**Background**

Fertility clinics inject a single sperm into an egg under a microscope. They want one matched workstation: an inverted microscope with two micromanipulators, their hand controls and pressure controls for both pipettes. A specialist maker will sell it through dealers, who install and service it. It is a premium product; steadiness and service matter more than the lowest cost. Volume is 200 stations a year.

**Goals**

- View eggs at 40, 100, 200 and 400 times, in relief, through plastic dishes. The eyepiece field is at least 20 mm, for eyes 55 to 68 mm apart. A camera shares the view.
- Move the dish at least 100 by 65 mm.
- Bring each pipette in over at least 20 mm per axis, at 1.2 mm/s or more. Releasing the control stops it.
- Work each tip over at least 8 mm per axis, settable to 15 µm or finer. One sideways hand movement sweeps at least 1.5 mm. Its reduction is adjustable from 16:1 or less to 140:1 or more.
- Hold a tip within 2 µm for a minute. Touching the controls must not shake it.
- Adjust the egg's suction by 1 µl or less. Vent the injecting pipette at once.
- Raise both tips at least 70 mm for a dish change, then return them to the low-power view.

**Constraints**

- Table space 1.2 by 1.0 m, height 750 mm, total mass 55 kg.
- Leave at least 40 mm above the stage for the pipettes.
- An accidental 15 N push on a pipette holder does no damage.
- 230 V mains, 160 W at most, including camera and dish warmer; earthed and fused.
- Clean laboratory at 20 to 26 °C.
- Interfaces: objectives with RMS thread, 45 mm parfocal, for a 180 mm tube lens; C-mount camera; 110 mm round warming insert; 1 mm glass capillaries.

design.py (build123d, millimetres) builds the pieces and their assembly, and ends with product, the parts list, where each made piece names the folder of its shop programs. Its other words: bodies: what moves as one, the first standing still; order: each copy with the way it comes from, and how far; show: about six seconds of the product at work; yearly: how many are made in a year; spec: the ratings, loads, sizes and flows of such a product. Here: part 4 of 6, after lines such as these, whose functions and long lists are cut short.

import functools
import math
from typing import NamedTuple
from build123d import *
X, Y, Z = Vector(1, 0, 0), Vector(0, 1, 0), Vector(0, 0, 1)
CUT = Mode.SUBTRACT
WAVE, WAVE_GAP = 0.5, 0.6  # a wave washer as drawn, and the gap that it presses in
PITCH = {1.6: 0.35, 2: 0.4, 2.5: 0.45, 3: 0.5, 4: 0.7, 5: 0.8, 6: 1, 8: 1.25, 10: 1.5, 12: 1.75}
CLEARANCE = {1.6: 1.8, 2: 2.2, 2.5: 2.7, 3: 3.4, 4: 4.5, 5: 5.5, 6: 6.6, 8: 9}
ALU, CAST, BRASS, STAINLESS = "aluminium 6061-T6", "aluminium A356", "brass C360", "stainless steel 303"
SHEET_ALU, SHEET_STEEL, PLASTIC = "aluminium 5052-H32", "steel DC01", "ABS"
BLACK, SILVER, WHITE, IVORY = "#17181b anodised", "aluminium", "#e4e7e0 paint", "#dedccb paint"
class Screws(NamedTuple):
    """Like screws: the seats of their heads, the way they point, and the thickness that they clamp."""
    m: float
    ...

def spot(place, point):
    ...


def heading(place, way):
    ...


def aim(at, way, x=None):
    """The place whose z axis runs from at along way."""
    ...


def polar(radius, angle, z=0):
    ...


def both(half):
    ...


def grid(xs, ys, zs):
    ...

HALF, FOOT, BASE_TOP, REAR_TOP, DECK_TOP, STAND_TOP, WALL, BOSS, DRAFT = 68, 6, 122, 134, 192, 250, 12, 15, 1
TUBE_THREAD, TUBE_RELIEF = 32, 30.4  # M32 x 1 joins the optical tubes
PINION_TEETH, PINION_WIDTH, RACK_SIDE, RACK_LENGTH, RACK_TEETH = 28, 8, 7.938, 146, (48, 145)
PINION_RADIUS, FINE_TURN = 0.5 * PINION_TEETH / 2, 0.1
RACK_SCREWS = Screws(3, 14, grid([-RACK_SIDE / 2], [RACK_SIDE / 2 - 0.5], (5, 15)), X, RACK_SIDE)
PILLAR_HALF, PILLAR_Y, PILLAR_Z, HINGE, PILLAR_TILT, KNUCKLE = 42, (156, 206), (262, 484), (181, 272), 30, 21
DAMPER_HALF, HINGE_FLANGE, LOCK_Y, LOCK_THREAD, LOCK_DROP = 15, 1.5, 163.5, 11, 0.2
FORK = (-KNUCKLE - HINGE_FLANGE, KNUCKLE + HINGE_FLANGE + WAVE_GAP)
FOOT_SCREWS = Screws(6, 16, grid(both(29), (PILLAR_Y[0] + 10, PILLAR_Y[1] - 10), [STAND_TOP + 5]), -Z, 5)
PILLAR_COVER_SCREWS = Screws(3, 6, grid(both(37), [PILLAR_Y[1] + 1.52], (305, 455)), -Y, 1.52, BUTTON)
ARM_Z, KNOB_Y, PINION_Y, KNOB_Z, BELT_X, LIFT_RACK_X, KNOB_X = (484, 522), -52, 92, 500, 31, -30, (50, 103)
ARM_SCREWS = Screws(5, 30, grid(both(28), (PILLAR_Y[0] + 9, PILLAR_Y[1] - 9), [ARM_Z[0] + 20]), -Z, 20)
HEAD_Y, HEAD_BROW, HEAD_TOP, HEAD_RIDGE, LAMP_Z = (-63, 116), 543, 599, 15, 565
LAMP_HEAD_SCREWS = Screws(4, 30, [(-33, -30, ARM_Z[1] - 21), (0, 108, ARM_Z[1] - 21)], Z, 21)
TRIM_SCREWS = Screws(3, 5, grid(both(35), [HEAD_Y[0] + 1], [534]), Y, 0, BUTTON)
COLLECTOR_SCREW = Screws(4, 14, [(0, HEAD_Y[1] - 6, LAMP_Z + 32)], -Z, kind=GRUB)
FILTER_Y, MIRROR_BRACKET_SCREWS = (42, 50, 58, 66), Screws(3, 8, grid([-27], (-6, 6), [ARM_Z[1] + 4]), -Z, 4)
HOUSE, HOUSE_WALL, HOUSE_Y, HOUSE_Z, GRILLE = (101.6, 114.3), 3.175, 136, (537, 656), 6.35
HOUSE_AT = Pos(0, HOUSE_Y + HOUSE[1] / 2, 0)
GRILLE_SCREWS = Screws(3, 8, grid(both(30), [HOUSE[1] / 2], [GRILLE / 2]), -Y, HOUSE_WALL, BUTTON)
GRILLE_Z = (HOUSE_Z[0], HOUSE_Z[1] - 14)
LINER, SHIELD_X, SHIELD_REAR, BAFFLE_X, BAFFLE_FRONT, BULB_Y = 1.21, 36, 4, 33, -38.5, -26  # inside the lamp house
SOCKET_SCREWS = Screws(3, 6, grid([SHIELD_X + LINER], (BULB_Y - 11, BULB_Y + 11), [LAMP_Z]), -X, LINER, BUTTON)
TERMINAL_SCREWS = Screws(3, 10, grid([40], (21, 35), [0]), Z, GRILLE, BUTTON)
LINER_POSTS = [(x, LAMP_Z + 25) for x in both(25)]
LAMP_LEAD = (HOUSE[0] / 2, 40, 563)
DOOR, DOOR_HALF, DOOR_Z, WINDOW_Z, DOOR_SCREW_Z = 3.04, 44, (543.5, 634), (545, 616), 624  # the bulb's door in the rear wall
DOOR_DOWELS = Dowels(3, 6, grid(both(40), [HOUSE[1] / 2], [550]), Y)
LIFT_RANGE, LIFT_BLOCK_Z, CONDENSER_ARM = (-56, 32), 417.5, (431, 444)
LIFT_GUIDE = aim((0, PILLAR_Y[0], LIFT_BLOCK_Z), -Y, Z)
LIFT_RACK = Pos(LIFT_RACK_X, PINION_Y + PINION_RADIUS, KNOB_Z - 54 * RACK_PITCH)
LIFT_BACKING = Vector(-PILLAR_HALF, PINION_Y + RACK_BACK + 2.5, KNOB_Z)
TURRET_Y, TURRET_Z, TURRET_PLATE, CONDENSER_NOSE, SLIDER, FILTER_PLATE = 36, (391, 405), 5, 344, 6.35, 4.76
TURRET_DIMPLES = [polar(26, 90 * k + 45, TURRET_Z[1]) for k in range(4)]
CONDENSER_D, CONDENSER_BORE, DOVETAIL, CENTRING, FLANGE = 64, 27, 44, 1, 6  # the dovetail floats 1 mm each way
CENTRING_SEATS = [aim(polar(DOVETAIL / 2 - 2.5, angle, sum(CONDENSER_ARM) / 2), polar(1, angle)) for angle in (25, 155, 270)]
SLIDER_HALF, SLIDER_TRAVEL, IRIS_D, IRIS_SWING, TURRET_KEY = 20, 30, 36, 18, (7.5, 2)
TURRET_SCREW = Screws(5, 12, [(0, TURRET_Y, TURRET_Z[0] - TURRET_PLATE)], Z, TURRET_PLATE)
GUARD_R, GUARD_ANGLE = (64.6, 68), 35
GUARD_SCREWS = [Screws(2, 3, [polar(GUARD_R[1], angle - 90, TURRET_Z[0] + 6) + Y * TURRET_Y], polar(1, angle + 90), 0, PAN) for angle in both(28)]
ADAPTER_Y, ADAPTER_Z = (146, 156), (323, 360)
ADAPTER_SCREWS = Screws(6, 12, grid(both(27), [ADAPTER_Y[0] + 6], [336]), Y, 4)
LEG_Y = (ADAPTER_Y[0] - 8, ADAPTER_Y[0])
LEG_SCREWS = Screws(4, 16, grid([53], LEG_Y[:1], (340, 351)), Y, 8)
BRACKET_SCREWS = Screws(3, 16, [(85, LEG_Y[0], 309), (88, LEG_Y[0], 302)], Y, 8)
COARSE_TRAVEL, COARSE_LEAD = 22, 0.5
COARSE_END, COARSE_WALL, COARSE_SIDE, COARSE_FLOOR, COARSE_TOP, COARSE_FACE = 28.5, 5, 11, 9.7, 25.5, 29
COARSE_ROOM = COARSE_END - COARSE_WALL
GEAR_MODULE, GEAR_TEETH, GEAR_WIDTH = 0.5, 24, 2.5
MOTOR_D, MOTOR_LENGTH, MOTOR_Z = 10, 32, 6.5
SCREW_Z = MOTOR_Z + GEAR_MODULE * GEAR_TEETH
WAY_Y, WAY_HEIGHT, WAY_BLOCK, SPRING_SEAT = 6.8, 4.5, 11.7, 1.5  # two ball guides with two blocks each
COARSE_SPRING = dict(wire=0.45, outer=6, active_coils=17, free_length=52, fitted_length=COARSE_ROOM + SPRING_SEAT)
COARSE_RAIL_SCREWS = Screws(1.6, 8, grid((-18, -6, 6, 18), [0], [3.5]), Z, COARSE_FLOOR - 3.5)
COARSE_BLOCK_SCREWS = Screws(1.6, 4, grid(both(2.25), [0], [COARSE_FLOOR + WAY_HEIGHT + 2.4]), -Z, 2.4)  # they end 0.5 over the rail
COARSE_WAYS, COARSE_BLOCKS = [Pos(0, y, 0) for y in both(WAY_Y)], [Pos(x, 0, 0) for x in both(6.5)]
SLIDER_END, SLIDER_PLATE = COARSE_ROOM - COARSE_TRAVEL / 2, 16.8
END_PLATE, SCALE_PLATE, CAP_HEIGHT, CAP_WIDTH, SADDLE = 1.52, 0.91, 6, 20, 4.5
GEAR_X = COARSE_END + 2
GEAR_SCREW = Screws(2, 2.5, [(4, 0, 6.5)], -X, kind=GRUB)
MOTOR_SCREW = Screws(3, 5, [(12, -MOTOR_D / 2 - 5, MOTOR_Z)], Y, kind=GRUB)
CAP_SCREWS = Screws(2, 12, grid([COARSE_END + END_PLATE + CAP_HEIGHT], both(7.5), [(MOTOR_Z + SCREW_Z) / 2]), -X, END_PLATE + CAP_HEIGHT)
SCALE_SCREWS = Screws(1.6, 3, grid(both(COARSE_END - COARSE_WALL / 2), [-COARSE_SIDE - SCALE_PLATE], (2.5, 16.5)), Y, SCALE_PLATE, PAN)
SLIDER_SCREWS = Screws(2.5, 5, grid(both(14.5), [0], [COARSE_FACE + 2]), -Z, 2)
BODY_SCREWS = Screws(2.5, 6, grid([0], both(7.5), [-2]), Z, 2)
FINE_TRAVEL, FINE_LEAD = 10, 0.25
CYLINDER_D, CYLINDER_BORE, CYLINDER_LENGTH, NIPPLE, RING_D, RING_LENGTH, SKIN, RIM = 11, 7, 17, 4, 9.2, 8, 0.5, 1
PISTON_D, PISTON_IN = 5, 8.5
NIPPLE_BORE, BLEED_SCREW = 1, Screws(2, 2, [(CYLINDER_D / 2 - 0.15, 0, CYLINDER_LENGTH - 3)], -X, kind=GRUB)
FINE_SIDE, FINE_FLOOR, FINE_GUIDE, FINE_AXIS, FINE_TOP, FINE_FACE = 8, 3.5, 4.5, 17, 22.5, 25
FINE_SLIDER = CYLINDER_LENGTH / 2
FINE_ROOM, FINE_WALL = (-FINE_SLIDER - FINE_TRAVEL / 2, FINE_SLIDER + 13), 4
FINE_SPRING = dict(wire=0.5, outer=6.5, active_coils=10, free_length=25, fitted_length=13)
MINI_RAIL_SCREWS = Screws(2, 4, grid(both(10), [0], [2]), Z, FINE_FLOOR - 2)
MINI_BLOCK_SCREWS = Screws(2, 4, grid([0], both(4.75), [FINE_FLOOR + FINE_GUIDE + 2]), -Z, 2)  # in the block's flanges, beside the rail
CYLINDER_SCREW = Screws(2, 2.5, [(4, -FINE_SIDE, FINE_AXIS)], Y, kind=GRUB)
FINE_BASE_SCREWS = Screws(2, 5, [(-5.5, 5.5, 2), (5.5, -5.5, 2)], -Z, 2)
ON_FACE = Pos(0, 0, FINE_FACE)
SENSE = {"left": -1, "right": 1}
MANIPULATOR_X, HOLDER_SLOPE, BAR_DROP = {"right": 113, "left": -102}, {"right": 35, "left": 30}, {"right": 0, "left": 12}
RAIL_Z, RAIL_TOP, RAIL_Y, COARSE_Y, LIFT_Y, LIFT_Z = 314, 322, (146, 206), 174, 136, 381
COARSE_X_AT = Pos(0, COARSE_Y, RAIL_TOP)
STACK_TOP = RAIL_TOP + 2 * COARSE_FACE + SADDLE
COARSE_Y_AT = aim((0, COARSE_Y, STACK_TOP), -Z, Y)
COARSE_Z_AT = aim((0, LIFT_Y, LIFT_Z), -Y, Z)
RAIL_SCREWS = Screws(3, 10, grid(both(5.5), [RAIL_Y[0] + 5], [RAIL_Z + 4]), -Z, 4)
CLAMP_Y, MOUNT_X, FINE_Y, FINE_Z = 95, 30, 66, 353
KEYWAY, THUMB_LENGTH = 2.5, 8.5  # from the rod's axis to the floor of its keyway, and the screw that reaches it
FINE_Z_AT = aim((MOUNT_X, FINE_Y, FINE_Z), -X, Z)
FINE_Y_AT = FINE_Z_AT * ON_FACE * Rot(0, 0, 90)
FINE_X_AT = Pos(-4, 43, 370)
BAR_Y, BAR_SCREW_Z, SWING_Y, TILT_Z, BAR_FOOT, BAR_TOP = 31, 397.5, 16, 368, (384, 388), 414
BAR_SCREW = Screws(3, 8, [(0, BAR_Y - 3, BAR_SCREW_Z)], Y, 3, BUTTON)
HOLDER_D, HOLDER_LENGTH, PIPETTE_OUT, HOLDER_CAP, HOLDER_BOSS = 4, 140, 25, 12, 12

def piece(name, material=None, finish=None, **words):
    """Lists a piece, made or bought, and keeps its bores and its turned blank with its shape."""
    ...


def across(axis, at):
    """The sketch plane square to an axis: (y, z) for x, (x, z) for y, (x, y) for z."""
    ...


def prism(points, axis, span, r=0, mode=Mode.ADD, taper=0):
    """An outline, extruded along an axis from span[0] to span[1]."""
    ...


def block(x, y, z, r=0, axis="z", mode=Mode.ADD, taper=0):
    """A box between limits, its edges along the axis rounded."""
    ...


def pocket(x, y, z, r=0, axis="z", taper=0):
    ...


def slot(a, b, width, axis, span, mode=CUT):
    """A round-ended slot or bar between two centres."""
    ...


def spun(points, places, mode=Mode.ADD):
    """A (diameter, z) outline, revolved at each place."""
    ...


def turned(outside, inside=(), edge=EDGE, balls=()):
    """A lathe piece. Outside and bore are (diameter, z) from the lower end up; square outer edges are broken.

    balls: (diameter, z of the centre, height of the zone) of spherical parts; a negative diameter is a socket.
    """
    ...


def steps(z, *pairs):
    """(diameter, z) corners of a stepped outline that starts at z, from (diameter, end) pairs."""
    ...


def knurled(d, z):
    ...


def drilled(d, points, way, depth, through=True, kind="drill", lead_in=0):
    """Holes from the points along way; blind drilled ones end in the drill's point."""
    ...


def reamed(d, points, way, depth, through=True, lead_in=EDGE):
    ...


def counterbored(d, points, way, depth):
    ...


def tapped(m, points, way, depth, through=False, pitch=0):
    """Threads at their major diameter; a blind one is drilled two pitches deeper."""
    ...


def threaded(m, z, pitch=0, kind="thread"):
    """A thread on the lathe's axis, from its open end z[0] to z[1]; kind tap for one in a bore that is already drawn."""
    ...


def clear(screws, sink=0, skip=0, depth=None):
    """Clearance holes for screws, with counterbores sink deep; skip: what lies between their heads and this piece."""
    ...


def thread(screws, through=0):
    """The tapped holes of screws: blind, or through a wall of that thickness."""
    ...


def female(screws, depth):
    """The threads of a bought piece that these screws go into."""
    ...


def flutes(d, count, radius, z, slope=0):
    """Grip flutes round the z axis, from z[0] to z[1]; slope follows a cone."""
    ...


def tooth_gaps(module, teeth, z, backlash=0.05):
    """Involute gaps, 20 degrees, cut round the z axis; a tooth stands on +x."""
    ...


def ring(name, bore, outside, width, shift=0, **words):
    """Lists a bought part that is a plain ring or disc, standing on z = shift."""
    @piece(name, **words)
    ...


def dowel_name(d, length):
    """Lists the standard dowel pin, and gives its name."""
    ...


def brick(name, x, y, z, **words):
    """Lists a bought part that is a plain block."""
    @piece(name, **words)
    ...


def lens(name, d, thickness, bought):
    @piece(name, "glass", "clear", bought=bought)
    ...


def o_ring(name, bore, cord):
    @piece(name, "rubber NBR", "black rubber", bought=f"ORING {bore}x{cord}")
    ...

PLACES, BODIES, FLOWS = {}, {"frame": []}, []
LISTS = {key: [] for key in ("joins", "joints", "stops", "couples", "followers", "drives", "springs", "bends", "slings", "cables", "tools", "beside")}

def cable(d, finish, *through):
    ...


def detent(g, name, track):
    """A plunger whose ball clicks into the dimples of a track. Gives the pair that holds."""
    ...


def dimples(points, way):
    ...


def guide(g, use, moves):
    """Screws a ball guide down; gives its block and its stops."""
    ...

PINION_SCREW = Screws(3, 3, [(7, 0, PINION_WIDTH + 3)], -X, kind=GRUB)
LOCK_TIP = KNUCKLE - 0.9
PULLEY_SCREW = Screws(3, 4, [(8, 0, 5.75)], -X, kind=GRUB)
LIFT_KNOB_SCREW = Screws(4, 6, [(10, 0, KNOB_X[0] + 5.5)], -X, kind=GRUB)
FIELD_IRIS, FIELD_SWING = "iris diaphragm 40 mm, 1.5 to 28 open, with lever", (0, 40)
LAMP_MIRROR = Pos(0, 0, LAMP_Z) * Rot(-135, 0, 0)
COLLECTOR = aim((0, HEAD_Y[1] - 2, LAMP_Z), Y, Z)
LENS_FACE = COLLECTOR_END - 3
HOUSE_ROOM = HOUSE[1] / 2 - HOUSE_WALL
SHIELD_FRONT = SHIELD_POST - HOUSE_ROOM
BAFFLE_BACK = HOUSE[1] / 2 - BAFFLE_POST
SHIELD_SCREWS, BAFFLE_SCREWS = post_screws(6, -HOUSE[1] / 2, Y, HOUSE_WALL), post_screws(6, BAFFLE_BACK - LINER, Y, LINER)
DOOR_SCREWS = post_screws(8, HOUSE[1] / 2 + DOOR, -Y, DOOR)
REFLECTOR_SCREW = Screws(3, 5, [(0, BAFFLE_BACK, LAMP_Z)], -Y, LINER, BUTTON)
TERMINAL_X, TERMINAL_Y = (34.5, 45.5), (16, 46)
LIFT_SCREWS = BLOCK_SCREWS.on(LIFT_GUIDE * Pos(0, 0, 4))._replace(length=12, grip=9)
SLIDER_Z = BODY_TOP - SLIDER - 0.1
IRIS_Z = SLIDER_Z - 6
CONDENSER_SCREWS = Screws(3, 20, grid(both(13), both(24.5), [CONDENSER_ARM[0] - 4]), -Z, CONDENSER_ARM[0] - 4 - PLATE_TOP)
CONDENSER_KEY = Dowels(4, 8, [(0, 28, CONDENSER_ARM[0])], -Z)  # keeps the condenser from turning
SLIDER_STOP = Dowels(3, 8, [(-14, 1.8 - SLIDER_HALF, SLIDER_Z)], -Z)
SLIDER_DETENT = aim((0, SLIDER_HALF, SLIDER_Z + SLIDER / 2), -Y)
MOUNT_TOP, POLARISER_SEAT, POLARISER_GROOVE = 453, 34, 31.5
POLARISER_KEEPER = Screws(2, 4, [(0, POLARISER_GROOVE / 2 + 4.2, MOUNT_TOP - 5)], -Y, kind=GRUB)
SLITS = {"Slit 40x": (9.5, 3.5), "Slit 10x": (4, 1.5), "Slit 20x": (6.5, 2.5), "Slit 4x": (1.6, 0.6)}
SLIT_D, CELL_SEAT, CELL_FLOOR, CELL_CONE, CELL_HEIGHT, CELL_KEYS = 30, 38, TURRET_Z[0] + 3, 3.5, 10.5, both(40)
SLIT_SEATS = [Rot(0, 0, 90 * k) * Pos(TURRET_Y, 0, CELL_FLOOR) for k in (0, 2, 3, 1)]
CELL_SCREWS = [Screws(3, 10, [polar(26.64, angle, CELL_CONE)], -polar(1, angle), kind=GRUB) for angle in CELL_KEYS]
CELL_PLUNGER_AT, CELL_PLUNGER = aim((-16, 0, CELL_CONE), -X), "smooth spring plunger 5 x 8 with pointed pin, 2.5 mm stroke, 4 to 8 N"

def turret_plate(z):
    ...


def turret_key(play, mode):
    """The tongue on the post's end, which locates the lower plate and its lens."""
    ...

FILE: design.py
@piece("Lower turret plate", ALU, BLACK)
def make_lower_turret_plate():
    low = TURRET_Z[0] - TURRET_PLATE
    inner, outer = ([polar(r, angle - 90) + Y * TURRET_Y for angle in (-GUARD_ANGLE, 0, GUARD_ANGLE)] for r in GUARD_R)
    with BuildPart() as part:
        turret_plate(low)
        with BuildSketch(Plane.XY.offset(low)):  # the guard round the turret's front, and its floor
            with BuildLine():
                ThreePointArc(*outer)
                Polyline(outer[0], (-32.5, TURRET_Y + 4), (32.5, TURRET_Y + 4), outer[2])
            make_face()
        extrude(amount=TURRET_PLATE)
        with BuildSketch(Plane.XY.offset(TURRET_Z[0])):
            with BuildLine():
                for arc in (inner, outer):
                    ThreePointArc(*arc)
                for k in (0, 2):
                    Line(inner[k], outer[k])
            make_face()
        extrude(amount=TURRET_Z[1] - TURRET_Z[0])
        for screw in GUARD_SCREWS:
            thread(screw, GUARD_R[1] - GUARD_R[0] + 0.1)
        pocket(both(4), (TURRET_Y - GUARD_R[1] - 1, TURRET_Y - GUARD_R[0] + 1), (CELL_FLOOR + 6.5, TURRET_Z[1]))  # ways to the slit cell that stands in the beam
        for angle in CELL_KEYS:
            drilled(CLEARANCE[3], [polar(37.5, angle - 90, CELL_FLOOR + CELL_CONE)], polar(1, angle + 90), 5.6)
        tapped(TUBE_THREAD, [Z * TURRET_Z[0]], -Z, TURRET_PLATE, True, 1)
        turret_key(0.04, CUT)
        clear(TURRET_SCREW, depth=TURRET_PLATE - TURRET_KEY[1] - 0.2)
    return part.part


TURRET_HOLES = [polar(TURRET_Y, 90 * k, TURRET_Z[1]) for k in range(4)]
KEY_WAY, KEY_SPOT, KEY_SPOT_DEPTH = 4, 5, 2.5  # the key's way to each centring screw starts on a spot face in the rim


@piece("Condenser turret", ALU, BLACK)
def make_condenser_turret():
    with BuildPart() as part:
        turned(steps(TURRET_Z[0], (128, TURRET_Z[1])), steps(TURRET_Z[0], (14, TURRET_Z[1])), 0.8)
        counterbored(CELL_SEAT, TURRET_HOLES, -Z, TURRET_Z[1] - CELL_FLOOR)
        drilled(CONDENSER_BORE + 2, [(p.X, p.Y, CELL_FLOOR) for p in TURRET_HOLES], -Z, CELL_FLOOR - TURRET_Z[0], kind="flat")
        for seat in SLIT_SEATS:
            add(seat * Solid.make_box(14, 8, CELL_HEIGHT, Plane((CELL_SEAT / 2 - 3, -4, 0.6))), mode=CUT)  # way to the cell's rim and plunger
            reamed(5, [spot(seat, (0.3 - CELL_SEAT / 2, 0, CELL_CONE))], heading(seat, -X), 11, lead_in=0)
            for screw in CELL_SCREWS:
                mouth, way = spot(seat, screw.seats[0]), heading(seat, screw.way)
                counterbored(KEY_SPOT, [mouth - way * (KEY_WAY + KEY_SPOT_DEPTH)], way, KEY_SPOT_DEPTH)
                drilled(CLEARANCE[3], [mouth - way * KEY_WAY], way, KEY_WAY, False)
                tapped(3, [mouth], way, 8, True)
        dimples(TURRET_DIMPLES, -Z)
        flutes(5, 36, 65.6, (TURRET_Z[0] + 5, TURRET_Z[1]))
    return part.part


ring("Turret bush", 12, 14.03, 12, bought="plain bush 12 x 14 x 12, sintered bronze", material="bronze", finish="bronze")


@piece("Condenser nose", ALU, BLACK)
def make_condenser_nose():
    plate, end = TURRET_Z[0] - TURRET_PLATE, TURRET_Z[0] - 0.1
    with BuildPart() as part:
        turned([(57, CONDENSER_NOSE), (57, 370), (48, plate), *steps(plate, (TUBE_RELIEF, plate + 1.3), (TUBE_THREAD, end))],
               steps(CONDENSER_NOSE, (50, CONDENSER_NOSE + 12), (44, 368), (27, end)))
        threaded(TUBE_THREAD, (end, plate + 1.3), 1)
    return part.part


o_ring("Friction cord", 31, 1.5)
lens("Lens 50", 49.95, 5, "aspheric condenser lens 50 mm, NA 0.5")


def condenser(g):
    c = g.at(body="condenser")
    c.put("Condenser carriage", -Y)
    c.screw(LIFT_SCREWS, sunk=160)
    rack = c.put("Rack", -X, LIFT_RACK)
    c.at(LIFT_RACK).screw(RACK_SCREWS)
    b = c.aside()
    b.put("Upper turret plate")
    b.put("Wave spring 12", -Z, Pos(0, TURRET_Y, TURRET_Z[1]))
    t = b.aside(Pos(0, TURRET_Y, 0), "condenser turret")
    turret = t.put("Condenser turret")
    t.fix("Turret bush", turret, "press", Z, Pos(0, 0, TURRET_Z[0] + 1))
    for slit, place in zip(SLITS, SLIT_SEATS):
        seat, name = t.at(place), slit.lower()
        plunger, pin = seat.unit("Cell plunger", "Cell plunger pin", t.body, X, CELL_PLUNGER_AT, travel=14)
        seat.join(plunger, turret, "glue")  # with retaining compound
        s = seat.aside(body=name)
        cell = s.put("Slit cell")
        s.fix(slit, cell, "glue", Z, Pos(0, 0, CELL_HEIGHT - 2) * Rot(0, 0, 90))
        seat.fit(s, name + " cell", Z, 15)
        seat.order[-1]["aside"] = {pin: seat.way(-X * 2.2)}
        for screw in CELL_SCREWS:
            seat.screw(screw, sunk=7)
        seat.joint(name, "hinge", name, (0, 0, 0), Z, holds_by=[pin, cell])
    b.fit(t, "turret", -Z)
    b.put("Lower turret plate", -Z)
    for screws in (TURRET_SCREW, *GUARD_SCREWS):
        b.screw(screws)
    click = detent(b.at(aim(TURRET_DIMPLES[0] + Y * TURRET_Y, -Z)), "turret detent", turret)
    body = b.put("Condenser body")
    stop = b.dowel(SLIDER_STOP, body)[0]
    iris, lever = b.unit("Aperture iris", "Aperture lever", "aperture iris", Z, Pos(0, 0, IRIS_Z))
    b.join(iris, body, "glue")
    b.joint("aperture iris", "hinge", "aperture iris", Z * IRIS_Z, Z, both(IRIS_SWING), holds_by=[iris, lever])
    slider = b.put("Filter slider", body="filter slider")
    b.fix("Green filter", slider, "glue", Z, Pos(0, 0, SLIDER_Z + SLIDER - 3), "filter slider")
    b.joint("filter slider", "slide", "filter slider", Z * SLIDER_Z, -X, (0, SLIDER_TRAVEL), holds_by=detent(b.at(SLIDER_DETENT), "filter detent", slider))
    b.stops("filter slider", (0, SLIDER_TRAVEL), (slider, stop))
    mount = b.put("Condenser mount")
    b.screw(CONDENSER_SCREWS, sunk=5)
    b.dowel(CONDENSER_KEY, mount)
    r = b.aside(body="polariser")
    r.fix("Polariser", r.put("Polariser ring"), "glue", Z, Pos(0, 0, MOUNT_TOP + 4))
    friction = r.put("Friction cord", None, Pos(0, 0, POLARISER_KEEPER.seats[0][2] + 3.2), in_place="opened")
    b.fit(r, "polariser group", Z, 15)
    b.screw(POLARISER_KEEPER, sunk=3)
    b.joint("polariser", "hinge", "polariser", Z * MOUNT_TOP, Z, holds_by=[friction, mount])
    c.fit(b, "condenser group", -Z, 40)
    for seat, name in zip(CENTRING_SEATS, ("Centring screw", "Centring screw", "Centring plunger")):
        c.at(seat).put(name, travel=16)
    n = c.aside()
    n.fix("Lens 50", n.put("Condenser nose"), "glue", -Z, aim((0, 0, CONDENSER_NOSE + 12), -Z))
    c.fit(n, "condenser nose", -Z, 15)
    c.joint("condenser turret", "hinge", "condenser turret", (0, TURRET_Y, TURRET_Z[0]), Z, holds_by=click)
    return rack


def pillar(g):
    foot = g.put("Pillar foot")
    g.screw(FOOT_SCREWS)
    p = g.at(body="pillar")
    case, rotor = g.unit("Hinge damper", "Damper rotor", "pillar", X, aim((0, *HINGE), X))
    g.join(case, foot, "press")
    for way in (-X, X):
        g.fix("Hinge bush", foot, "press", way, aim((0, *HINGE), way), travel=10)
    g.put("Disc spring", X, aim((FORK[1] - WAVE_GAP, *HINGE), X))
    post = p.put("Pillar")
    p.join(p.fix("Hinge pin", post, "press", X, aim((-40, *HINGE), X), travel=90), rotor, "press")
    lock = p.at(aim((0, LOCK_Y, HINGE[1]), X))
    lock.put("Pillar lock", body="pillar lock", travel=25)
    lock.joint("pillar lock", "screw", "pillar lock", Z * FORK[1], Z, (0, round(360 * (PILLAR_HALF - LOCK_TIP + 0.5) / PITCH[5])), pitch=PITCH[5], comes_out=True)
    p.put("Pillar cover", Y)
    p.screw(PILLAR_COVER_SCREWS)
    g.joint("pillar tilt", "hinge", "pillar", (0, *HINGE), -X, (0, PILLAR_TILT), holds_by="hand", after={"pillar lock": 1080})  # past centre, its weight keeps it on either stop
    g.stops("pillar tilt", (0, PILLAR_TILT), (post, foot))
    carriage, ends = guide(p.at(LIFT_GUIDE), "Lift", "condenser")
    adapter(p)
    rack = condenser(p)
    a = p.aside()
    arm = a.put("Lamp arm")
    a.fix(dowel_name(5, 32), arm, "press", -X, aim(LIFT_BACKING, X))
    hubs = [a.at(aim((BELT_X, y, KNOB_Z), X, Z), body) for y, body in ((KNOB_Y, "condenser knobs"), (PINION_Y, "lift pinion"))]
    pulleys = [hub.put("Belt pulley", X) for hub in hubs]
    belt = a.put("Belt", None, in_place="wound")
    wheel = a.at(aim((LIFT_RACK_X - PINION_WIDTH / 2, PINION_Y, KNOB_Z), X, Z), "lift pinion")
    pinion = wheel.put("Pinion", X)
    a.put("Knob shaft", X, aim((-80, KNOB_Y, KNOB_Z), X), "condenser knobs", 130)
    a.put("Pinion shaft", X, aim((-PILLAR_HALF, PINION_Y, KNOB_Z), X), "lift pinion", 90)
    for hub in hubs:
        hub.screw(PULLEY_SCREW, sunk=15)
    wheel.screw(PINION_SCREW, sunk=16)
    for side in both(1):
        k = a.at(aim((0, KNOB_Y, KNOB_Z), X * side, -Y))
        friction = k.put("Wave spring 18", Z, Pos(0, 0, PILLAR_HALF))  # the two hold 250 N mm; the condenser asks 83
        knob = k.put("Knob hub", body="condenser knobs")
        k.fix("Condenser knob", knob, "glue", body="condenser knobs")
        k.screw(LIFT_KNOB_SCREW, "condenser knobs", 7)
    iris, lever = a.unit("Field iris", "Field lever", "field iris", Z, Pos(0, 0, ARM_Z[1]))
    a.join(iris, arm, "glue")
    a.joint("field iris", "hinge", "field iris", Z * ARM_Z[1], Z, FIELD_SWING, holds_by=[iris, lever])
    m = a.aside()
    m.fix("Mirror", m.put("Mirror bracket"), "glue", -Z, LAMP_MIRROR)
    a.fit(m, "lamp mirror", Z)
    a.screw(MIRROR_BRACKET_SCREWS)
    a.put("Lamp head", travel=90)
    a.screw(LAMP_HEAD_SCREWS)
    a.screw(TRIM_SCREWS)
    for k, y in enumerate(FILTER_Y):
        f = a.aside(Pos(0, y, 0))
        holder = f.put("Filter holder")
        if k > 1:
            f.fix("Filter", holder, "glue", Y, aim((0, -1, LAMP_Z), Y))
        a.fit(f, f"filter {k}", Z, 90)
        a.join(holder, arm, "rests")
    p.fit(a, "arm group", Z, 100)
    p.screw(ARM_SCREWS)
    p.joint("condenser lift", "slide", "condenser", LIFT_GUIDE.position, Z, LIFT_RANGE)
    p.stops("condenser lift", LIFT_RANGE, *[(carriage, end) for end in ends])
    turns = [math.degrees(v / PINION_RADIUS) for v in LIFT_RANGE]
    p.joint("condenser knobs", "hinge", "condenser knobs", (0, KNOB_Y, KNOB_Z), X, turns, holds_by=[friction, knob])
    p.joint("lift pinion", "hinge", "lift pinion", (0, PINION_Y, KNOB_Z), X)
    p.couple("lift pinion", "condenser knobs", pulleys[::-1], belt=belt)
    p.couple("condenser lift", "lift pinion", (rack, pinion), ratio=math.radians(PINION_RADIUS))
    h = p.aside(HOUSE_AT)
    house = h.put("Lamp house")
    c = h.aside(HOUSE_AT.inverse() * COLLECTOR)
    c.fix("Lamp lens", c.put("Collector"), "glue", -Z, aim((0, 0, 10), -Z))
    c.put("Collector lens", Z, aim(Z * LENS_FACE, -Z))
    c.put("Lens ring", Z, Pos(0, 0, LENS_FACE))
    h.fit(c, "collector group", -Y)
    h.put("Collector nut", Y, aim((0, -HOUSE_ROOM, LAMP_Z), Y), travel=20)
    s = h.aside()
    s.put("Heat shield")
    socket = s.put("Lamp socket", Y)
    s.screw(SOCKET_SCREWS)
    s.step([s.copy("Shield post", aim((x, SHIELD_FRONT, z), -Y)) for x, z in LINER_POSTS], -Y)
    s.step([s.copy("Nut M3", aim((x, SHIELD_FRONT + LINER, z), Y)) for x, z in LINER_POSTS], Y, 8)
    h.order.append({"group": "lamp unit", "steps": s.order})
    h.step(["@lamp unit"], None, path=[h.way(Y * 20), h.way(Z * 120)])
    h.screw(SHIELD_SCREWS)
    h.put("Lamp grommet", X, aim(LAMP_LEAD, X))
    h.fix("Clinch nut", house, "press", -Y, aim((0, HOUSE_ROOM, DOOR_SCREW_Z), -Y), travel=5)
    t = h.aside(Pos(0, 0, GRILLE_Z[0]))
    t.put("Lamp grille")
    t.put("Lamp terminal")
    t.screw(TERMINAL_SCREWS)
    h.fit(t, "lower grille", -Z)
    h.put("Lamp grille", Z, Pos(0, 0, GRILLE_Z[1]))
    for z in GRILLE_Z:
        h.at(Pos(0, 0, z)).screw(GRILLE_SCREWS)
    for z in both(2):  # glass-braided leads
        cable(2, "white fabric", h.end((SHIELD_X, BULB_Y, LAMP_Z + z), X), h.end((SHIELD_X + 7, BULB_Y + 8, LAMP_Z + z), Y), h.end((SHIELD_X + 6, TERMINAL_Y[0], LAMP_Z - 3 + z), Y))
    p.fit(h, "lamp house group", Y)
    p.screw(COLLECTOR_SCREW)
    h = p.at(HOUSE_AT)
    bulb = h.copy("Halogen bulb", aim((SHIELD_X - 14, BULB_Y, LAMP_Z), -X, Z))
    h.step([bulb], None, path=[h.way(-X * 10), h.way(Y * 110)])
    h.join(bulb, socket, "press")  # its pins sit in spring contacts
    b = h.aside()
    b.dowel(DOOR_DOWELS, b.put("Lamp door"))
    b.step([b.copy("Baffle post", aim((x, BAFFLE_BACK, z), Y)) for x, z in LINER_POSTS], -Y)
    b.screw(DOOR_SCREWS)
    r = b.aside()
    r.put("Light baffle")
    r.put("Reflector", -Y, aim((0, BULB_Y, LAMP_Z), Y))
    r.screw(REFLECTOR_SCREW)
    b.fit(r, "baffle", -Y)
    b.screw(BAFFLE_SCREWS)
    h.fit(b, "door", Y, 110)
    h.screw(Screws(4, 10, [(0, HOUSE[1] / 2 + DOOR, DOOR_SCREW_Z)], -Y, DOOR))  # no hand opens it without a key
    return [h.end((TERMINAL_X[1], *LAMP_LEAD[1:]), X), h.end(LAMP_LEAD, X), h.end(Vector(LAMP_LEAD) + X * 5, X), p.end((88, 232, 510))]

# ---------------------------------------------------------------- Coarse slide

@piece("Coarse body", ALU, SILVER)  # bores for motor and bearing
def make_coarse_body():
    with BuildPart() as part:
        block(both(COARSE_END), both(COARSE_SIDE), (0, COARSE_TOP))
        pocket(both(COARSE_ROOM), both(COARSE_SIDE), (COARSE_FLOOR, COARSE_TOP))
        drilled(MOTOR_D + 0.1, [(COARSE_END, 0, MOTOR_Z)], -X, MOTOR_LENGTH + 3, False)
        drilled(4, [(-COARSE_END, 0, MOTOR_Z)], X, 2 * COARSE_END - MOTOR_LENGTH - 2)  # motor lead
        reamed(7, [(COARSE_END, 0, SCREW_Z)], -X, 3.5, False)  # bearing 683 on its shim
        drilled(5.5, [(COARSE_END, 0, SCREW_Z)], -X, COARSE_WALL)
        drilled(3.2, [(-COARSE_END, 0, SCREW_Z)], X, COARSE_WALL)
        for place in COARSE_WAYS:
            clear(COARSE_RAIL_SCREWS.on(place), COARSE_FLOOR - COARSE_RAIL_SCREWS.grip)
        thread(CAP_SCREWS, COARSE_WALL)
        for screws in (BODY_SCREWS, SCALE_SCREWS, SCALE_SCREWS.on(Rot(0, 0, 180))):
            thread(screws)
        tapped(3, [(MOTOR_SCREW.seats[0][0], -COARSE_SIDE, MOTOR_Z)], Y, COARSE_SIDE - 4.5, True)
    return part.part


@piece("Coarse slider", ALU, BLACK)  # bores for nut and spring
def make_coarse_slider():
    with BuildPart() as part:
        block(both(SLIDER_END), both(COARSE_SIDE - 0.2), (COARSE_FLOOR + WAY_HEIGHT, COARSE_FACE))
        block(both(SLIDER_PLATE), both(COARSE_SIDE - 0.2), (COARSE_TOP + 0.4, COARSE_FACE))
        counterbored(COARSE_SPRING["outer"] + 0.5, [(-SLIDER_END, 0, SCREW_Z)], X, SLIDER_END + SPRING_SEAT)
        for place in [way * block for way in COARSE_WAYS for block in COARSE_BLOCKS]:
            clear(COARSE_BLOCK_SCREWS.on(place), COARSE_FACE - COARSE_BLOCK_SCREWS.seats[0][2])
        flutes(1.3, 2, COARSE_SIDE + 0.15, (COARSE_FACE - 3, COARSE_FACE))  # the marks that the scales are read by
        reamed(5.5, [(SLIDER_END, 0, SCREW_Z)], -X, 8.5, False)
        drilled(4.4, [(SLIDER_END, 0, SCREW_Z)], -X, SLIDER_END - SPRING_SEAT)
        thread(SLIDER_SCREWS, COARSE_FACE - COARSE_TOP - 0.4)
    return part.part


@piece("Lead nut", BRASS, "brass")
def make_lead_nut():
    with BuildPart() as part:
        turned(steps(0, (5.53, 8)), steps(0, (4, 8)), 0.2)
        threaded(4, (8, 0), COARSE_LEAD, "tap")
    return part.part


@piece("Lead screw", STAINLESS, "stainless steel")  # M4 x 0.5, self-locking
def make_lead_screw():
    with BuildPart() as part:
        turned(steps(-COARSE_END + 1, (3, -COARSE_ROOM + 1), (4, COARSE_END - 6), (3.2, COARSE_END - 4.5), (4, COARSE_END - 3), (3, GEAR_X + 8)))
        threaded(4, (-COARSE_ROOM + 1, COARSE_END - 6), COARSE_LEAD)
    return part.part


@piece("Drive gear", BRASS, "brass")
def make_drive_gear():
    with BuildPart() as part:
        turned(steps(-2, (4.3, 0), (GEAR_MODULE * (GEAR_TEETH + 2), GEAR_WIDTH), (8, 8.5)), steps(-2, (3, 8.5)), 0.2)
        tooth_gaps(GEAR_MODULE, GEAR_TEETH, (0, GEAR_WIDTH))
        thread(GEAR_SCREW, 3.2)
    return part.part


@piece("End plate", "stainless steel 304", "stainless steel")
def make_end_plate():
    with BuildPart() as part:
        block((COARSE_END, COARSE_END + END_PLATE), both(COARSE_SIDE), (0, COARSE_TOP), 1, "x")
        drilled(5.5, grid([COARSE_END], [0], (MOTOR_Z, SCREW_Z)), X, END_PLATE)
        clear(CAP_SCREWS, skip=CAP_HEIGHT)
    return part.part


@piece("Gear cap", "acrylic", "clear")
def make_gear_cap():
    foot = COARSE_END + END_PLATE
    with BuildPart() as part:
        with BuildSketch(across("x", foot)):
            SlotCenterPoint((0, (MOTOR_Z + SCREW_Z) / 2), (0, SCREW_Z), CAP_WIDTH)
        extrude(amount=CAP_HEIGHT, taper=DRAFT)
        spun([(0, 0), (14.2, 0), (14, 4), (0, 4)], [aim((foot, 0, z), X) for z in (MOTOR_Z, SCREW_Z)], CUT)
        drilled(8.5, grid([foot + CAP_HEIGHT], [0], (MOTOR_Z, SCREW_Z)), -X, CAP_HEIGHT - 4)
        clear(CAP_SCREWS, depth=CAP_HEIGHT)
    return part.part


@piece("Scale plate", SHEET_ALU, BLACK)
def make_scale_plate():
    face = -COARSE_SIDE - SCALE_PLATE
    with BuildPart() as part:
        block(both(COARSE_END), (face, -COARSE_SIDE), (0, COARSE_TOP), 1, "y")
        clear(SCALE_SCREWS)
        for x, low, high in SCALE_TICKS:
            pocket((x - 0.075, x + 0.075), (face, face + 0.3), (low, high))
    return part.part


SCALE_TICKS = [(x, COARSE_TOP - (6 if x % 5 else 8), COARSE_TOP - 1) for x in range(-10, 11)]
ring("Bearing shim", 5.5, 6.8, 0.5, bought="shim ring 5.5 x 6.8 x 0.5", finish="steel")
make_backlash_spring = ring("Backlash spring", COARSE_SPRING["outer"] - 2 * COARSE_SPRING["wire"], COARSE_SPRING["outer"], COARSE_SPRING["fitted_length"],
                            material="spring steel", finish="steel")
COARSE_GUIDE = "miniature linear ball guide 3 mm, two blocks of 310 N, preloaded, 2.4 N m together"


def mini_rail(half, height, length, screws):
    """A grooved rail on z = 0, tapped from below."""
    with BuildPart() as part:
        prism([(-half, 0), (half, 0), (half - 0.3, height / 2), (half, height), (-half, height), (0.3 - half, height / 2)], "x", both(length / 2))
        thread(screws, height)
    return part.part


def mini_block(half, height, size, screws):
    """The block that runs on that rail; its threads go right through."""
    (length, width, top), foot = size, 1.2
    with BuildPart() as part:
        block(both(length / 2), both(width / 2), (foot, top))
        prism([(0.2 - half, 1), (half - 0.2, 1), (half - 0.28, height / 2), (half + 0.03, height + 0.05), (-half - 0.03, height + 0.05), (0.28 - half, height / 2)], "x", both(length / 2), mode=CUT)
        thread(screws, top - foot)
    return part.part


COARSE_BED = Pos(0, 0, COARSE_FLOOR)


@piece("Coarse rail", finish="steel", bought=COARSE_GUIDE, grams=2.5, threads=female(COARSE_RAIL_SCREWS.seen_from(COARSE_BED), 2.4))
def make_coarse_rail():
    return mini_rail(1.5, 2.4, 2 * COARSE_ROOM - 0.2, COARSE_RAIL_SCREWS.seen_from(COARSE_BED))


@piece("Coarse block", finish="steel", bought=COARSE_GUIDE, grams=1.3, threads=female(COARSE_BLOCK_SCREWS.seen_from(COARSE_BED), 2.05))
def make_coarse_block():
    return mini_block(1.5, 2.4, (WAY_BLOCK, 8, WAY_HEIGHT), COARSE_BLOCK_SCREWS.seen_from(COARSE_BED))


MOTOR_RPM = {"Gear motor": 170, "Lift motor": 340}
for motor, gearing in zip(MOTOR_RPM, ("1:64", "1:32")):
    sold_as = f"DC gear motor 10 mm, 6 V 0.3 A, planetary {gearing}, {MOTOR_RPM[motor]} rpm, slip clutch at 25 mN m"
    ring(motor, 0, MOTOR_D, MOTOR_LENGTH, bought=sold_as, finish="steel", grams=13)
    ring(motor + " shaft", 0, 3, 10, bought=sold_as, finish="steel", grams=0.5)


def coarse_slide(g, name, slider, kind, held=False):
    """One motor slide, its body on the bench's. The joint moves the slider, or the body if the slider is what is held."""
    screw, rotor = name + " screw", name + " rotor"
    body = g.put("Coarse body")
    for place in COARSE_WAYS:
        bed = g.at(place * COARSE_BED)
        bed.step([bed.copy("Coarse rail"), *[bed.copy("Coarse block", block, slider) for block in COARSE_BLOCKS]], Z, 20)
        g.at(place).screw(COARSE_RAIL_SCREWS, sunk=4)
    s = g.aside(body=slider)
    carrier = s.put("Coarse slider")
    nut = s.fix("Lead nut", carrier, "press", X, aim((SLIDER_END - 8, 0, SCREW_Z), X))
    if kind == "Gear motor":  # 2.2 to 5.3 N keep nut and bearing on one flank; on the upright slide the weight does
        spring = s.put("Backlash spring", -X, aim((-COARSE_ROOM, 0, SCREW_Z), X), g.body)
        LISTS["springs"].append({"copy": spring, "from": g.end((-COARSE_ROOM, 0, SCREW_Z)), "to": s.end((SPRING_SEAT, 0, SCREW_Z))})
    g.fit(s, name + " slider group", Z)
    for place in [way * block for way in COARSE_WAYS for block in COARSE_BLOCKS]:
        g.at(place, slider).screw(COARSE_BLOCK_SCREWS, sunk=13)
    lead = g.put("Lead screw", X, aim((0, 0, SCREW_Z), X), screw)
    g.put("Bearing shim", X, aim((COARSE_END - 3.5, 0, SCREW_Z), X))
    outer, inner = g.unit("Bearing 683 outer ring", "Bearing 683 inner ring", screw, X, aim((COARSE_END - 3, 0, SCREW_Z), X))
    g.join(outer, body, "press")
    g.join(inner, lead, "press")
    motor = g.unit(kind, kind + " shaft", rotor, X, aim((COARSE_END - MOTOR_LENGTH, 0, MOTOR_Z), X), Pos(0, 0, MOTOR_LENGTH))
    g.screw(MOTOR_SCREW)
    g.put("End plate", X)
    gears = []
    for z, on, turn in ((SCREW_Z, screw, 0), (MOTOR_Z, rotor, 180 / GEAR_TEETH)):
        wheel = g.at(aim((GEAR_X, 0, z), X, Y) * Rot(0, 0, turn), on)
        gears.append(wheel.put("Drive gear"))
        wheel.screw(GEAR_SCREW)
    g.put("Gear cap", X)
    g.screw(CAP_SCREWS)
    for turn in (0, 180):
        side = g.at(Rot(0, 0, turn))
        side.put("Scale plate", -Y)
        side.screw(SCALE_SCREWS)
    g.joint(name, "slide", g.body if held else slider, (0, 0, SCREW_Z), -X if held else X, both(COARSE_TRAVEL / 2), slider if held else g.body)
    g.stops(name, both(COARSE_TRAVEL / 2), (carrier, body))
    g.joint(screw, "hinge", screw, (0, 0, SCREW_Z), X)
    g.joint(rotor, "hinge", rotor, (0, 0, MOTOR_Z), X)
    g.couple(screw, name, (lead, nut), ratio=-360 / COARSE_LEAD)
    g.couple(rotor, screw, gears[::-1], ratio=-1)
    # The clutch's 25 mN m through gears (0.9) and an M4 x 0.5 screw (0.15) give 42 N
    LISTS["drives"].append({"joint": name, "by": motor, "rated": 20, "peak": 40, "speed": round(MOTOR_RPM[kind] / 60 * COARSE_LEAD, 1)})
    return [g.end((COARSE_END - MOTOR_LENGTH, 0, MOTOR_Z), -X), g.end((-COARSE_END, 0, MOTOR_Z), -X)]


# ---------------------------------------------------------------- Hydraulic cylinder and fine slide

def hose_nipple(z, way=1):
    """The outline of a nipple for 2 x 1.2 tube that starts at z: a seat for the ferrule, a neck and a barb."""
    return [(d, z + way * h) for d, h in ((2.6, 0), (2.6, 1), (1.7, 1), (1.7, 2.5), (2, 2.5), (1.6, NIPPLE))][::way]


@piece("Ferrule", "brass C260", "nickel", bought="crimp ferrule for 2 mm tube")  # as crimped, it squeezes the tube's wall by 30 % behind the barb
def make_ferrule():
    with BuildPart() as part:
        turned(steps(0, (3.3, 1.2), (3, NIPPLE)), steps(0, (2.6, 1), (2.25, NIPPLE)), 0)
    return part.part


@piece("Cylinder", BRASS, "chrome")  # master and slave are alike
def make_cylinder():
    with BuildPart() as part:
        turned([*steps(0, (CYLINDER_D - 0.03, CYLINDER_LENGTH)), *hose_nipple(CYLINDER_LENGTH)],
               steps(0, (RING_D, RING_LENGTH + 0.8 * RIM), (CYLINDER_BORE, CYLINDER_LENGTH - 1.5), (NIPPLE_BORE, CYLINDER_LENGTH + NIPPLE)), 0.2)
        tapped(BLEED_SCREW.m, [(CYLINDER_D / 2, 0, BLEED_SCREW.seats[0][2])], -X, 2.3, True)
    return part.part


@piece("Diaphragm ring", BRASS, "brass")  # pressed in flush, it squeezes the diaphragm's rim by 20 %; the fold rolls in its bore
def make_diaphragm_ring():
    with BuildPart() as part:
        turned([(RING_D + 0.03, 0), (RING_D + 0.03, RING_LENGTH - 0.2), (RING_D - 0.37, RING_LENGTH)], [(CYLINDER_BORE, 0), (CYLINDER_BORE, RING_LENGTH - 0.2), (CYLINDER_BORE + 0.4, RING_LENGTH)], 0)
    return part.part


@piece("Diaphragm", "rubber NBR", "black rubber", bought="rolling diaphragm 7 x 5, 13 mm stroke, NBR on fabric, 10 bar", flexible=True)
def make_diaphragm():
    seat, fold, wall = RING_LENGTH + RIM, RING_LENGTH - 3.5, 0.3
    with BuildPart() as part:
        spun([(PISTON_D, fold), (CYLINDER_BORE, fold), (CYLINDER_BORE, RING_LENGTH), (RING_D, RING_LENGTH), (RING_D, seat), (CYLINDER_BORE - 2 * wall, seat),
              (CYLINDER_BORE - 2 * wall, fold + wall), (PISTON_D + 2 * wall, fold + wall), (PISTON_D + 2 * wall, PISTON_IN + SKIN),
              (0, PISTON_IN + SKIN), (0, PISTON_IN), (PISTON_D, PISTON_IN)], [Location()])
    return part.part


@piece("Slave piston", STAINLESS, "stainless steel")
def make_slave_piston():
    root = -FINE_TRAVEL / 2
    with BuildPart() as part:
        turned(steps(root - FINE_WALL, (5.53, root), (PISTON_D, PISTON_IN)))
    return part.part


@piece("Outer slider", ALU, BLACK)
def make_outer_slider():
    near, far = FINE_ROOM
    with BuildPart() as part:
        block((near - FINE_WALL, far + FINE_WALL), both(FINE_SIDE), (0, FINE_TOP))
        pocket(FINE_ROOM, both(FINE_SIDE), (FINE_FLOOR, FINE_TOP))
        reamed(5.5, [(near - FINE_WALL, 0, FINE_AXIS)], X, FINE_WALL)
        tapped(8, [(far + FINE_WALL, 0, FINE_AXIS)], -X, FINE_WALL, True, 0.5)
        clear(MINI_RAIL_SCREWS, 2)
        clear(FINE_BASE_SCREWS, FINE_FLOOR - 2)
    return part.part


@piece("Inner slider", ALU, BLACK)
def make_inner_slider():
    with BuildPart() as part:
        block(both(FINE_SLIDER), both(FINE_SIDE), (FINE_FLOOR + FINE_GUIDE, FINE_FACE))
        reamed(CYLINDER_D, [(-FINE_SLIDER, 0, FINE_AXIS)], X, CYLINDER_LENGTH)
        clear(MINI_BLOCK_SCREWS, FINE_FACE - MINI_BLOCK_SCREWS.seats[0][2])
        thread(CYLINDER_SCREW, 3)
        for turn in (0, 90):
            thread(FINE_BASE_SCREWS.on(ON_FACE * Rot(0, 0, turn)))
    return part.part


MINI_GUIDE, FINE_BED = "wide miniature linear ball guide 6 mm x 26, flanged block, preloaded, 2.3 N m in roll", Pos(0, 0, FINE_FLOOR)


@piece("Mini rail", finish="steel", bought=MINI_GUIDE, grams=3.4, threads=female(MINI_RAIL_SCREWS.seen_from(FINE_BED), 2.9))
def make_mini_rail():
    return mini_rail(3, 2.9, 26, MINI_RAIL_SCREWS.seen_from(FINE_BED))


@piece("Mini block", finish="steel", bought=MINI_GUIDE, grams=3, threads=female(MINI_BLOCK_SCREWS.seen_from(FINE_BED), 3.3))
def make_mini_block():
    return mini_block(3, 2.9, (15, 14, FINE_GUIDE), MINI_BLOCK_SCREWS.seen_from(FINE_BED))


@piece("Spring cap", BRASS, "chrome")
def make_spring_cap():
    with BuildPart() as part:
        turned(steps(0, (8, FINE_WALL - 1), (7.2, FINE_WALL), (11, FINE_WALL + 3)), steps(0, (4, FINE_WALL + 3)), 0.2)
        threaded(8, (0, FINE_WALL - 1), 0.5)
        knurled(11, (FINE_WALL, FINE_WALL + 3))
    return part.part


make_return_spring = ring("Return spring", FINE_SPRING["outer"] - 2 * FINE_SPRING["wire"], FINE_SPRING["outer"], FINE_SPRING["fitted_length"],
                          material="stainless steel 304", finish="stainless steel")


def cartridge(bench, name, place, way, crown=None):
    """A cylinder with its diaphragm and ring. Before master and slave go in, their line is laid through its holes and crimped on,
    and degassed oil is pumped in at one bleed port until it runs clear from the other. crown: the body that the diaphragm's crown rides on."""
    g = bench.aside(place)
    cylinder, diaphragm = g.put("Cylinder"), g.put("Diaphragm", -Z, body=crown)
    g.fix("Diaphragm ring", cylinder, "press", -Z)
    g.fix("Ferrule", cylinder, "crimp", Z, Pos(0, 0, CYLINDER_LENGTH))
    g.join(g.screw(BLEED_SCREW)[0], cylinder, "glue")  # with thread sealant
    bench.fit(g, name + " cartridge", way)
    return cylinder, diaphragm


MOUTH = aim((-FINE_SLIDER, 0, FINE_AXIS), X)


def cylinder_slider(g, name, inner, sunk=3, crown=None):
    """An inner slider with its guide and cartridge, screwed into what the bench holds. Gives its diaphragm."""
    s = g.aside()
    s.unit("Mini rail", "Mini block", inner, Z, FINE_BED)
    s.put("Inner slider", body=inner)
    s.screw(MINI_BLOCK_SCREWS, inner)
    diaphragm = cartridge(s.at(body=inner), name, MOUTH, X, crown)[1]
    s.screw(CYLINDER_SCREW, inner)
    g.fit(s, name + " slider group", Z)
    g.screw(MINI_RAIL_SCREWS, sunk=sunk)
    return diaphragm


def fine_slide(g, name):
    """One hydraulic slide. Oil pushes the inner slider toward +x, the spring brings it back. Gives the end of its oil line."""
    inner = name + " slider"
    outer = g.put("Outer slider")
    g.screw(FINE_BASE_SCREWS)
    diaphragm = cylinder_slider(g, name, inner)
    g.fix("Slave piston", outer, "press", -X, MOUTH, travel=20)
    spring = g.put("Return spring", X, aim((FINE_SLIDER, 0, FINE_AXIS), X), travel=20)
    g.put("Spring cap", X, aim((FINE_ROOM[1], 0, FINE_AXIS), X), travel=6)
    LISTS["springs"].append({"copy": spring, "from": g.end((FINE_SLIDER, 0, FINE_AXIS), body=inner), "to": g.end((FINE_ROOM[1], 0, FINE_AXIS))})
    LISTS["slings"].append([diaphragm, inner, g.body])
    g.joint(name, "slide", inner, (0, 0, FINE_AXIS), X, both(FINE_TRAVEL / 2))
    # The hand works it, so it is no drive. The spring's 1.8 to 4.3 N keep the oil at 0.6 to 1.5 bar, and a 15 N push brings it to 6.8; the line is proved at 10 bar
    FLOWS.append({"of": "oil", "bar": 10, "in": g.point((FINE_SLIDER + NIPPLE - 1, 0, FINE_AXIS)), "out": g.point((FINE_SLIDER - 4, 0, FINE_AXIS)), "bore": NIPPLE_BORE})
    return [g.end((FINE_ROOM[1] + FINE_WALL + 3, 0, FINE_AXIS), -X), g.end((FINE_SLIDER + NIPPLE, 0, FINE_AXIS), -X, inner)]


# ---------------------------------------------------------------- Manipulators

def sided_screws(screws, side):
    return screws._replace(seats=[(SENSE[side] * x, y, z) for x, y, z in screws.seats])


@piece("Adapter plate", ALU, BLACK)
def make_adapter_plate():
    with BuildPart() as part:
        block(both(60), ADAPTER_Y, ADAPTER_Z, 1, "y")
        pocket(both(17), ADAPTER_Y, (329.5, ADAPTER_Z[1] + 10), 3.5, "y")  # condenser guide
        clear(ADAPTER_SCREWS, 6)
        for side in SENSE:
            thread(sided_screws(LEG_SCREWS, side), 10)
    return part.part


@piece("Adapter leg", ALU, BLACK)
def make_adapter_leg():
    with BuildPart() as part:
        prism([(44, 332), (70, 332, 4), (82, 294), (97, 294), (74, ADAPTER_Z[1]), (44, ADAPTER_Z[1])], "y", LEG_Y, 1)
        clear(LEG_SCREWS)
        clear(BRACKET_SCREWS)
        drilled(CLEARANCE[3], [(82, LEG_Y[0], 316), (79, LEG_Y[0], 323)], Y, LEG_Y[1] - LEG_Y[0])  # for a higher place of the bracket
    return part.part


RAIL_PLACES = (96.5, 107.5, 118.5)


@piece("Rail bracket", ALU, BLACK)
def make_rail_bracket():
    with BuildPart() as part:
        block((80, 128), ADAPTER_Y, (RAIL_Z - 16, RAIL_Z), 1, "y")
        thread(BRACKET_SCREWS, 10)
        tapped(3, grid(RAIL_PLACES, [RAIL_Y[0] + 5], [RAIL_Z]), -Z, 7)
    return part.part


@piece("Drive rail", ALU, BLACK)
def make_drive_rail():
    with BuildPart() as part:
        block(both(10), RAIL_Y, (RAIL_Z, RAIL_TOP))
        for x in both(5.5):
            slot((x, COARSE_Y + 17), (x, RAIL_Y[1] - 5), 4, "z", (RAIL_Z, RAIL_TOP))
        clear(RAIL_SCREWS, 4)
        clear(BODY_SCREWS.on(COARSE_X_AT), RAIL_TOP - RAIL_Z - 2)
    return part.part


SADDLE_UP = SLIDER_SCREWS.on(aim((0, 0, 2 * COARSE_FACE + SADDLE), -Z, Y))


@piece("Saddle", ALU, BLACK)  # joins the X and Y sliders crosswise
def make_saddle():
    with BuildPart() as part:
        s = SLIDER_PLATE + 1.2
        prism([(-s, -6), (-6, -s), (6, -s), (s, -6), (s, 6), (6, s), (-6, s), (-s, 6)], "z", (COARSE_FACE, COARSE_FACE + SADDLE), 2)
        clear(SLIDER_SCREWS, SADDLE - 2)
        clear(SADDLE_UP, SADDLE - 2)
    return part.part


JUNCTION_TOP, JUNCTION_END, JUNCTION_ROOM, LEAD_Y = STACK_TOP + 12, COARSE_Y + 16, (LIFT_Y + 6, COARSE_Y - 4), LIFT_Y + 10


@piece("Junction block", ALU, SILVER)  # carries the Z slide and gathers the three motor leads
def make_junction_block():
    with BuildPart() as part:
        prism([(LIFT_Y, LIFT_Z - 14), (LIFT_Y + 5, LIFT_Z - 14), (LIFT_Y + 5, STACK_TOP), (JUNCTION_END, STACK_TOP), (JUNCTION_END, JUNCTION_TOP), (LIFT_Y, JUNCTION_TOP)], "x", both(COARSE_SIDE + 1))
        clear(BODY_SCREWS.on(COARSE_Y_AT), JUNCTION_TOP - STACK_TOP - 2)
        clear(LIFT_BODY_SCREWS)
        pocket(both(9), JUNCTION_ROOM, (STACK_TOP, JUNCTION_TOP - 2.5), 3.3)  # the motors' plugs
        drilled(5, [(0, JUNCTION_END, STACK_TOP + 6)], -Y, JUNCTION_END - JUNCTION_ROOM[1] + 0.5)  # drive cable
        drilled(5, [(0, LEAD_Y, JUNCTION_TOP)], -Z, 2.5)
    return part.part


brick("Motor terminal", both(7), (LEAD_Y + 9, LEAD_Y + 16), (STACK_TOP + 3.5, JUNCTION_TOP - 2.5), finish="white plastic", grams=1,
      bought="plug terminal for three keyed two-pole plugs, 1.25 mm pitch, 1 A")
ring("Lead sleeve", 4, 5.2, 4, bought="rubber cable sleeve 4 x 5.2 x 4", material="rubber EPDM", finish="black rubber")
ring("Cable sleeve", 4, 5.2, 25, bought="rubber cable sleeve 4 x 5.2 x 25", material="rubber EPDM", finish="black rubber")
LIFT_BODY_SCREWS = BODY_SCREWS.on(COARSE_Z_AT * Pos(0, 0, -3))._replace(length=8, grip=5)


def knurled_screw(m, length, head, height):
    with BuildPart() as part:
        turned(steps(0, (m, length - 1.3), (m - 0.9, length), (head, length + height)))
        threaded(m, (0, length - 1.3))
        knurled(head, (length, length + height))
    return part.part


@piece("Thumb screw", STAINLESS, "stainless steel")
def make_thumb_screw():
    return knurled_screw(4, THUMB_LENGTH, 12, 5)


@piece("Holder screw", STAINLESS, "stainless steel")
def make_holder_screw():
    return knurled_screw(3, 6, 8, 4)


LIFT_FACE = LIFT_Y - COARSE_FACE


@piece("Drive clamp", ALU, BLACK)
def make_drive_clamp():
    with BuildPart() as part:
        prism([(LIFT_FACE, LIFT_Z - 18), (LIFT_FACE, LIFT_Z + 18), (LIFT_FACE - 4.5, LIFT_Z + 18), (LIFT_FACE - 4.5, LIFT_Z + 9.5, 2.45), (CLAMP_Y - 8, LIFT_Z + 9.5, 3),
               (CLAMP_Y - 8, LIFT_Z - 9.5, 3), (LIFT_FACE - 4.5, LIFT_Z - 9.5, 2.45), (LIFT_FACE - 4.5, LIFT_Z - 18)], "x", both(10))
        reamed(8, [(10, CLAMP_Y, LIFT_Z)], -X, 20)
        tapped(4, [(0, CLAMP_Y, LIFT_Z + 9.5)], -Z, 6.5, True)
        clear(SLIDER_SCREWS.on(COARSE_Z_AT), 2.5)
    return part.part


@piece("Drive rod", STAINLESS, "stainless steel")
def make_drive_rod():
    with BuildPart() as part:
        turned(steps(-11, (7.97, MOUNT_X), (6.03, MOUNT_X + 6)))
        slot((0, -6), (0, 12), 4.1, "x", (KEYWAY, 4))  # the thumb screw's end keeps the rod from turning, even when eased
    return part.part


@piece("Fine mount", ALU, BLACK)
def make_fine_mount():
    with BuildPart() as part:
        prism([(FINE_Y - 8, FINE_Z - 8), (FINE_Y + 8, FINE_Z - 8), (CLAMP_Y + 7, LIFT_Z - 5), (CLAMP_Y + 7, LIFT_Z + 7), (CLAMP_Y - 6, LIFT_Z + 7), (FINE_Y + 6, FINE_Z + 8, 4), (FINE_Y - 8, FINE_Z + 8)], "x", (MOUNT_X, MOUNT_X + 6), 1.5)
        reamed(6, [(MOUNT_X, CLAMP_Y, LIFT_Z)], X, 6)
        thread(FINE_BASE_SCREWS.on(FINE_Z_AT), 6)
    return part.part


ANGLE_SCREWS = FINE_BASE_SCREWS.on(FINE_Y_AT * ON_FACE)


@piece("Fine angle", ALU, BLACK)
def make_fine_angle():
    face, (x, y, top) = MOUNT_X - 2 * FINE_FACE, FINE_X_AT.position
    with BuildPart() as part:
        block((face - 4, x + 8), (y - 8, FINE_Y + 8), (top - 4, top))
        block((face - 4, face), (FINE_Y - 8, FINE_Y + 8), (FINE_Z - 8, top))
        clear(ANGLE_SCREWS, 2)
        thread(FINE_BASE_SCREWS.on(FINE_X_AT), 4)
        drilled(4.3, [(x - 10, y, top)], -Z, 4)  # way to the rail's screw
    return part.part


BAR_CLAMP_SCREWS = FINE_BASE_SCREWS.on(FINE_X_AT * ON_FACE * Rot(0, 0, 90))


@piece("Bar clamp", ALU, BLACK)
def make_bar_clamp():
    x, y, face = FINE_X_AT.position + Z * FINE_FACE
    with BuildPart() as part:
        block((x - 9, 9), (BAR_Y - 2, y + 9), (face, face + 6), 1)
        block(both(8), (BAR_Y - 2, y - FINE_SIDE - 0.3), (face - 6, face + 6))
        pocket(both(5.05), (BAR_Y - 2, BAR_Y), (face - 6, face + 6))
        clear(BAR_CLAMP_SCREWS, 4)
        thread(BAR_SCREW)
    return part.part


SWIVEL_FLAT, SWIVEL_FLANGE, CLAMP_NUT = 6, 18, 5


@piece("Joint bar", ALU, SILVER)
def make_joint_bar():
    r = SWIVEL_FLANGE / 2
    with BuildPart() as part:
        prism([(-5, BAR_Y), (-r, SWING_Y + 4, 6), (-r, SWING_Y - r, r - 0.1), (r, SWING_Y - r, r - 0.1), (r, SWING_Y + 4, 6), (5, BAR_Y)], "z", BAR_FOOT)
        block(both(5), (BAR_Y - 3, BAR_Y), (BAR_FOOT[1], BAR_TOP))
        slot((0, BAR_SCREW_Z), (0, BAR_SCREW_Z + max(BAR_DROP.values())), 3.4, "y", (BAR_Y - 3, BAR_Y))
        counterbored(SWIVEL_FLANGE - 4, [(0, SWING_Y, BAR_FOOT[0])], Z, 0.4)  # the swivel bears only on the rim
        drilled(4.1, [(0, SWING_Y, BAR_FOOT[0] + 0.4)], Z, BAR_FOOT[1] - BAR_FOOT[0] - 0.4)
    return part.part


@piece("Swivel", STAINLESS, "stainless steel")
def make_swivel():
    top, flange = BAR_FOOT[1] + WAVE_GAP + CLAMP_NUT, BAR_FOOT[0] - 2.5
    with BuildPart() as part:
        turned(steps(TILT_Z - 9, (14, flange), (SWIVEL_FLANGE, BAR_FOOT[0]), (4, top)))
        threaded(4, (top, BAR_FOOT[1] - 1))
        for side in both(1):
            pocket(both(8), sorted((side * SWIVEL_FLAT, side * 8)), (TILT_Z - 9, flange))
        drilled(4.1, [(0, -SWIVEL_FLAT, TILT_Z)], Y, 2 * SWIVEL_FLAT)
    return part.part


@piece("Clamp nut", STAINLESS, "stainless steel")
def make_clamp_nut():
    with BuildPart() as part:
        turned(steps(0, (18, CLAMP_NUT)), steps(0, (4, CLAMP_NUT)), 0.5)
        threaded(4, (CLAMP_NUT, 0), kind="tap")
        knurled(18, (0, CLAMP_NUT))
    return part.part


@piece("Tilt plate", STAINLESS, "stainless steel")
def make_tilt_plate():
    """z points to the rear from the holder's axis, which lies along x. With the screw eased a turn, the loaded holder lifts out of its seat along y."""
    back, end = SWING_Y - SWIVEL_FLAT, SWING_Y + SWIVEL_FLAT + WAVE_GAP + CLAMP_NUT
    with BuildPart() as part:
        turned(steps(-7, (HOLDER_BOSS, back - 3), (26, back), (4, end)))
        threaded(4, (end, SWING_Y + SWIVEL_FLAT - 1))
        drilled(HOLDER_D + 0.1, [(-HOLDER_BOSS / 2, 0, 0)], X, HOLDER_BOSS)
        pocket(both(HOLDER_BOSS), (0, HOLDER_BOSS), (-HOLDER_D / 2 - 0.5, HOLDER_D / 2 - 0.3))
        tapped(3, [Z * -7], Z, 6, True)
        flutes(1.3, 24, 13.35, (back - 2, back))  # a mark every 15 degrees
    return part.part
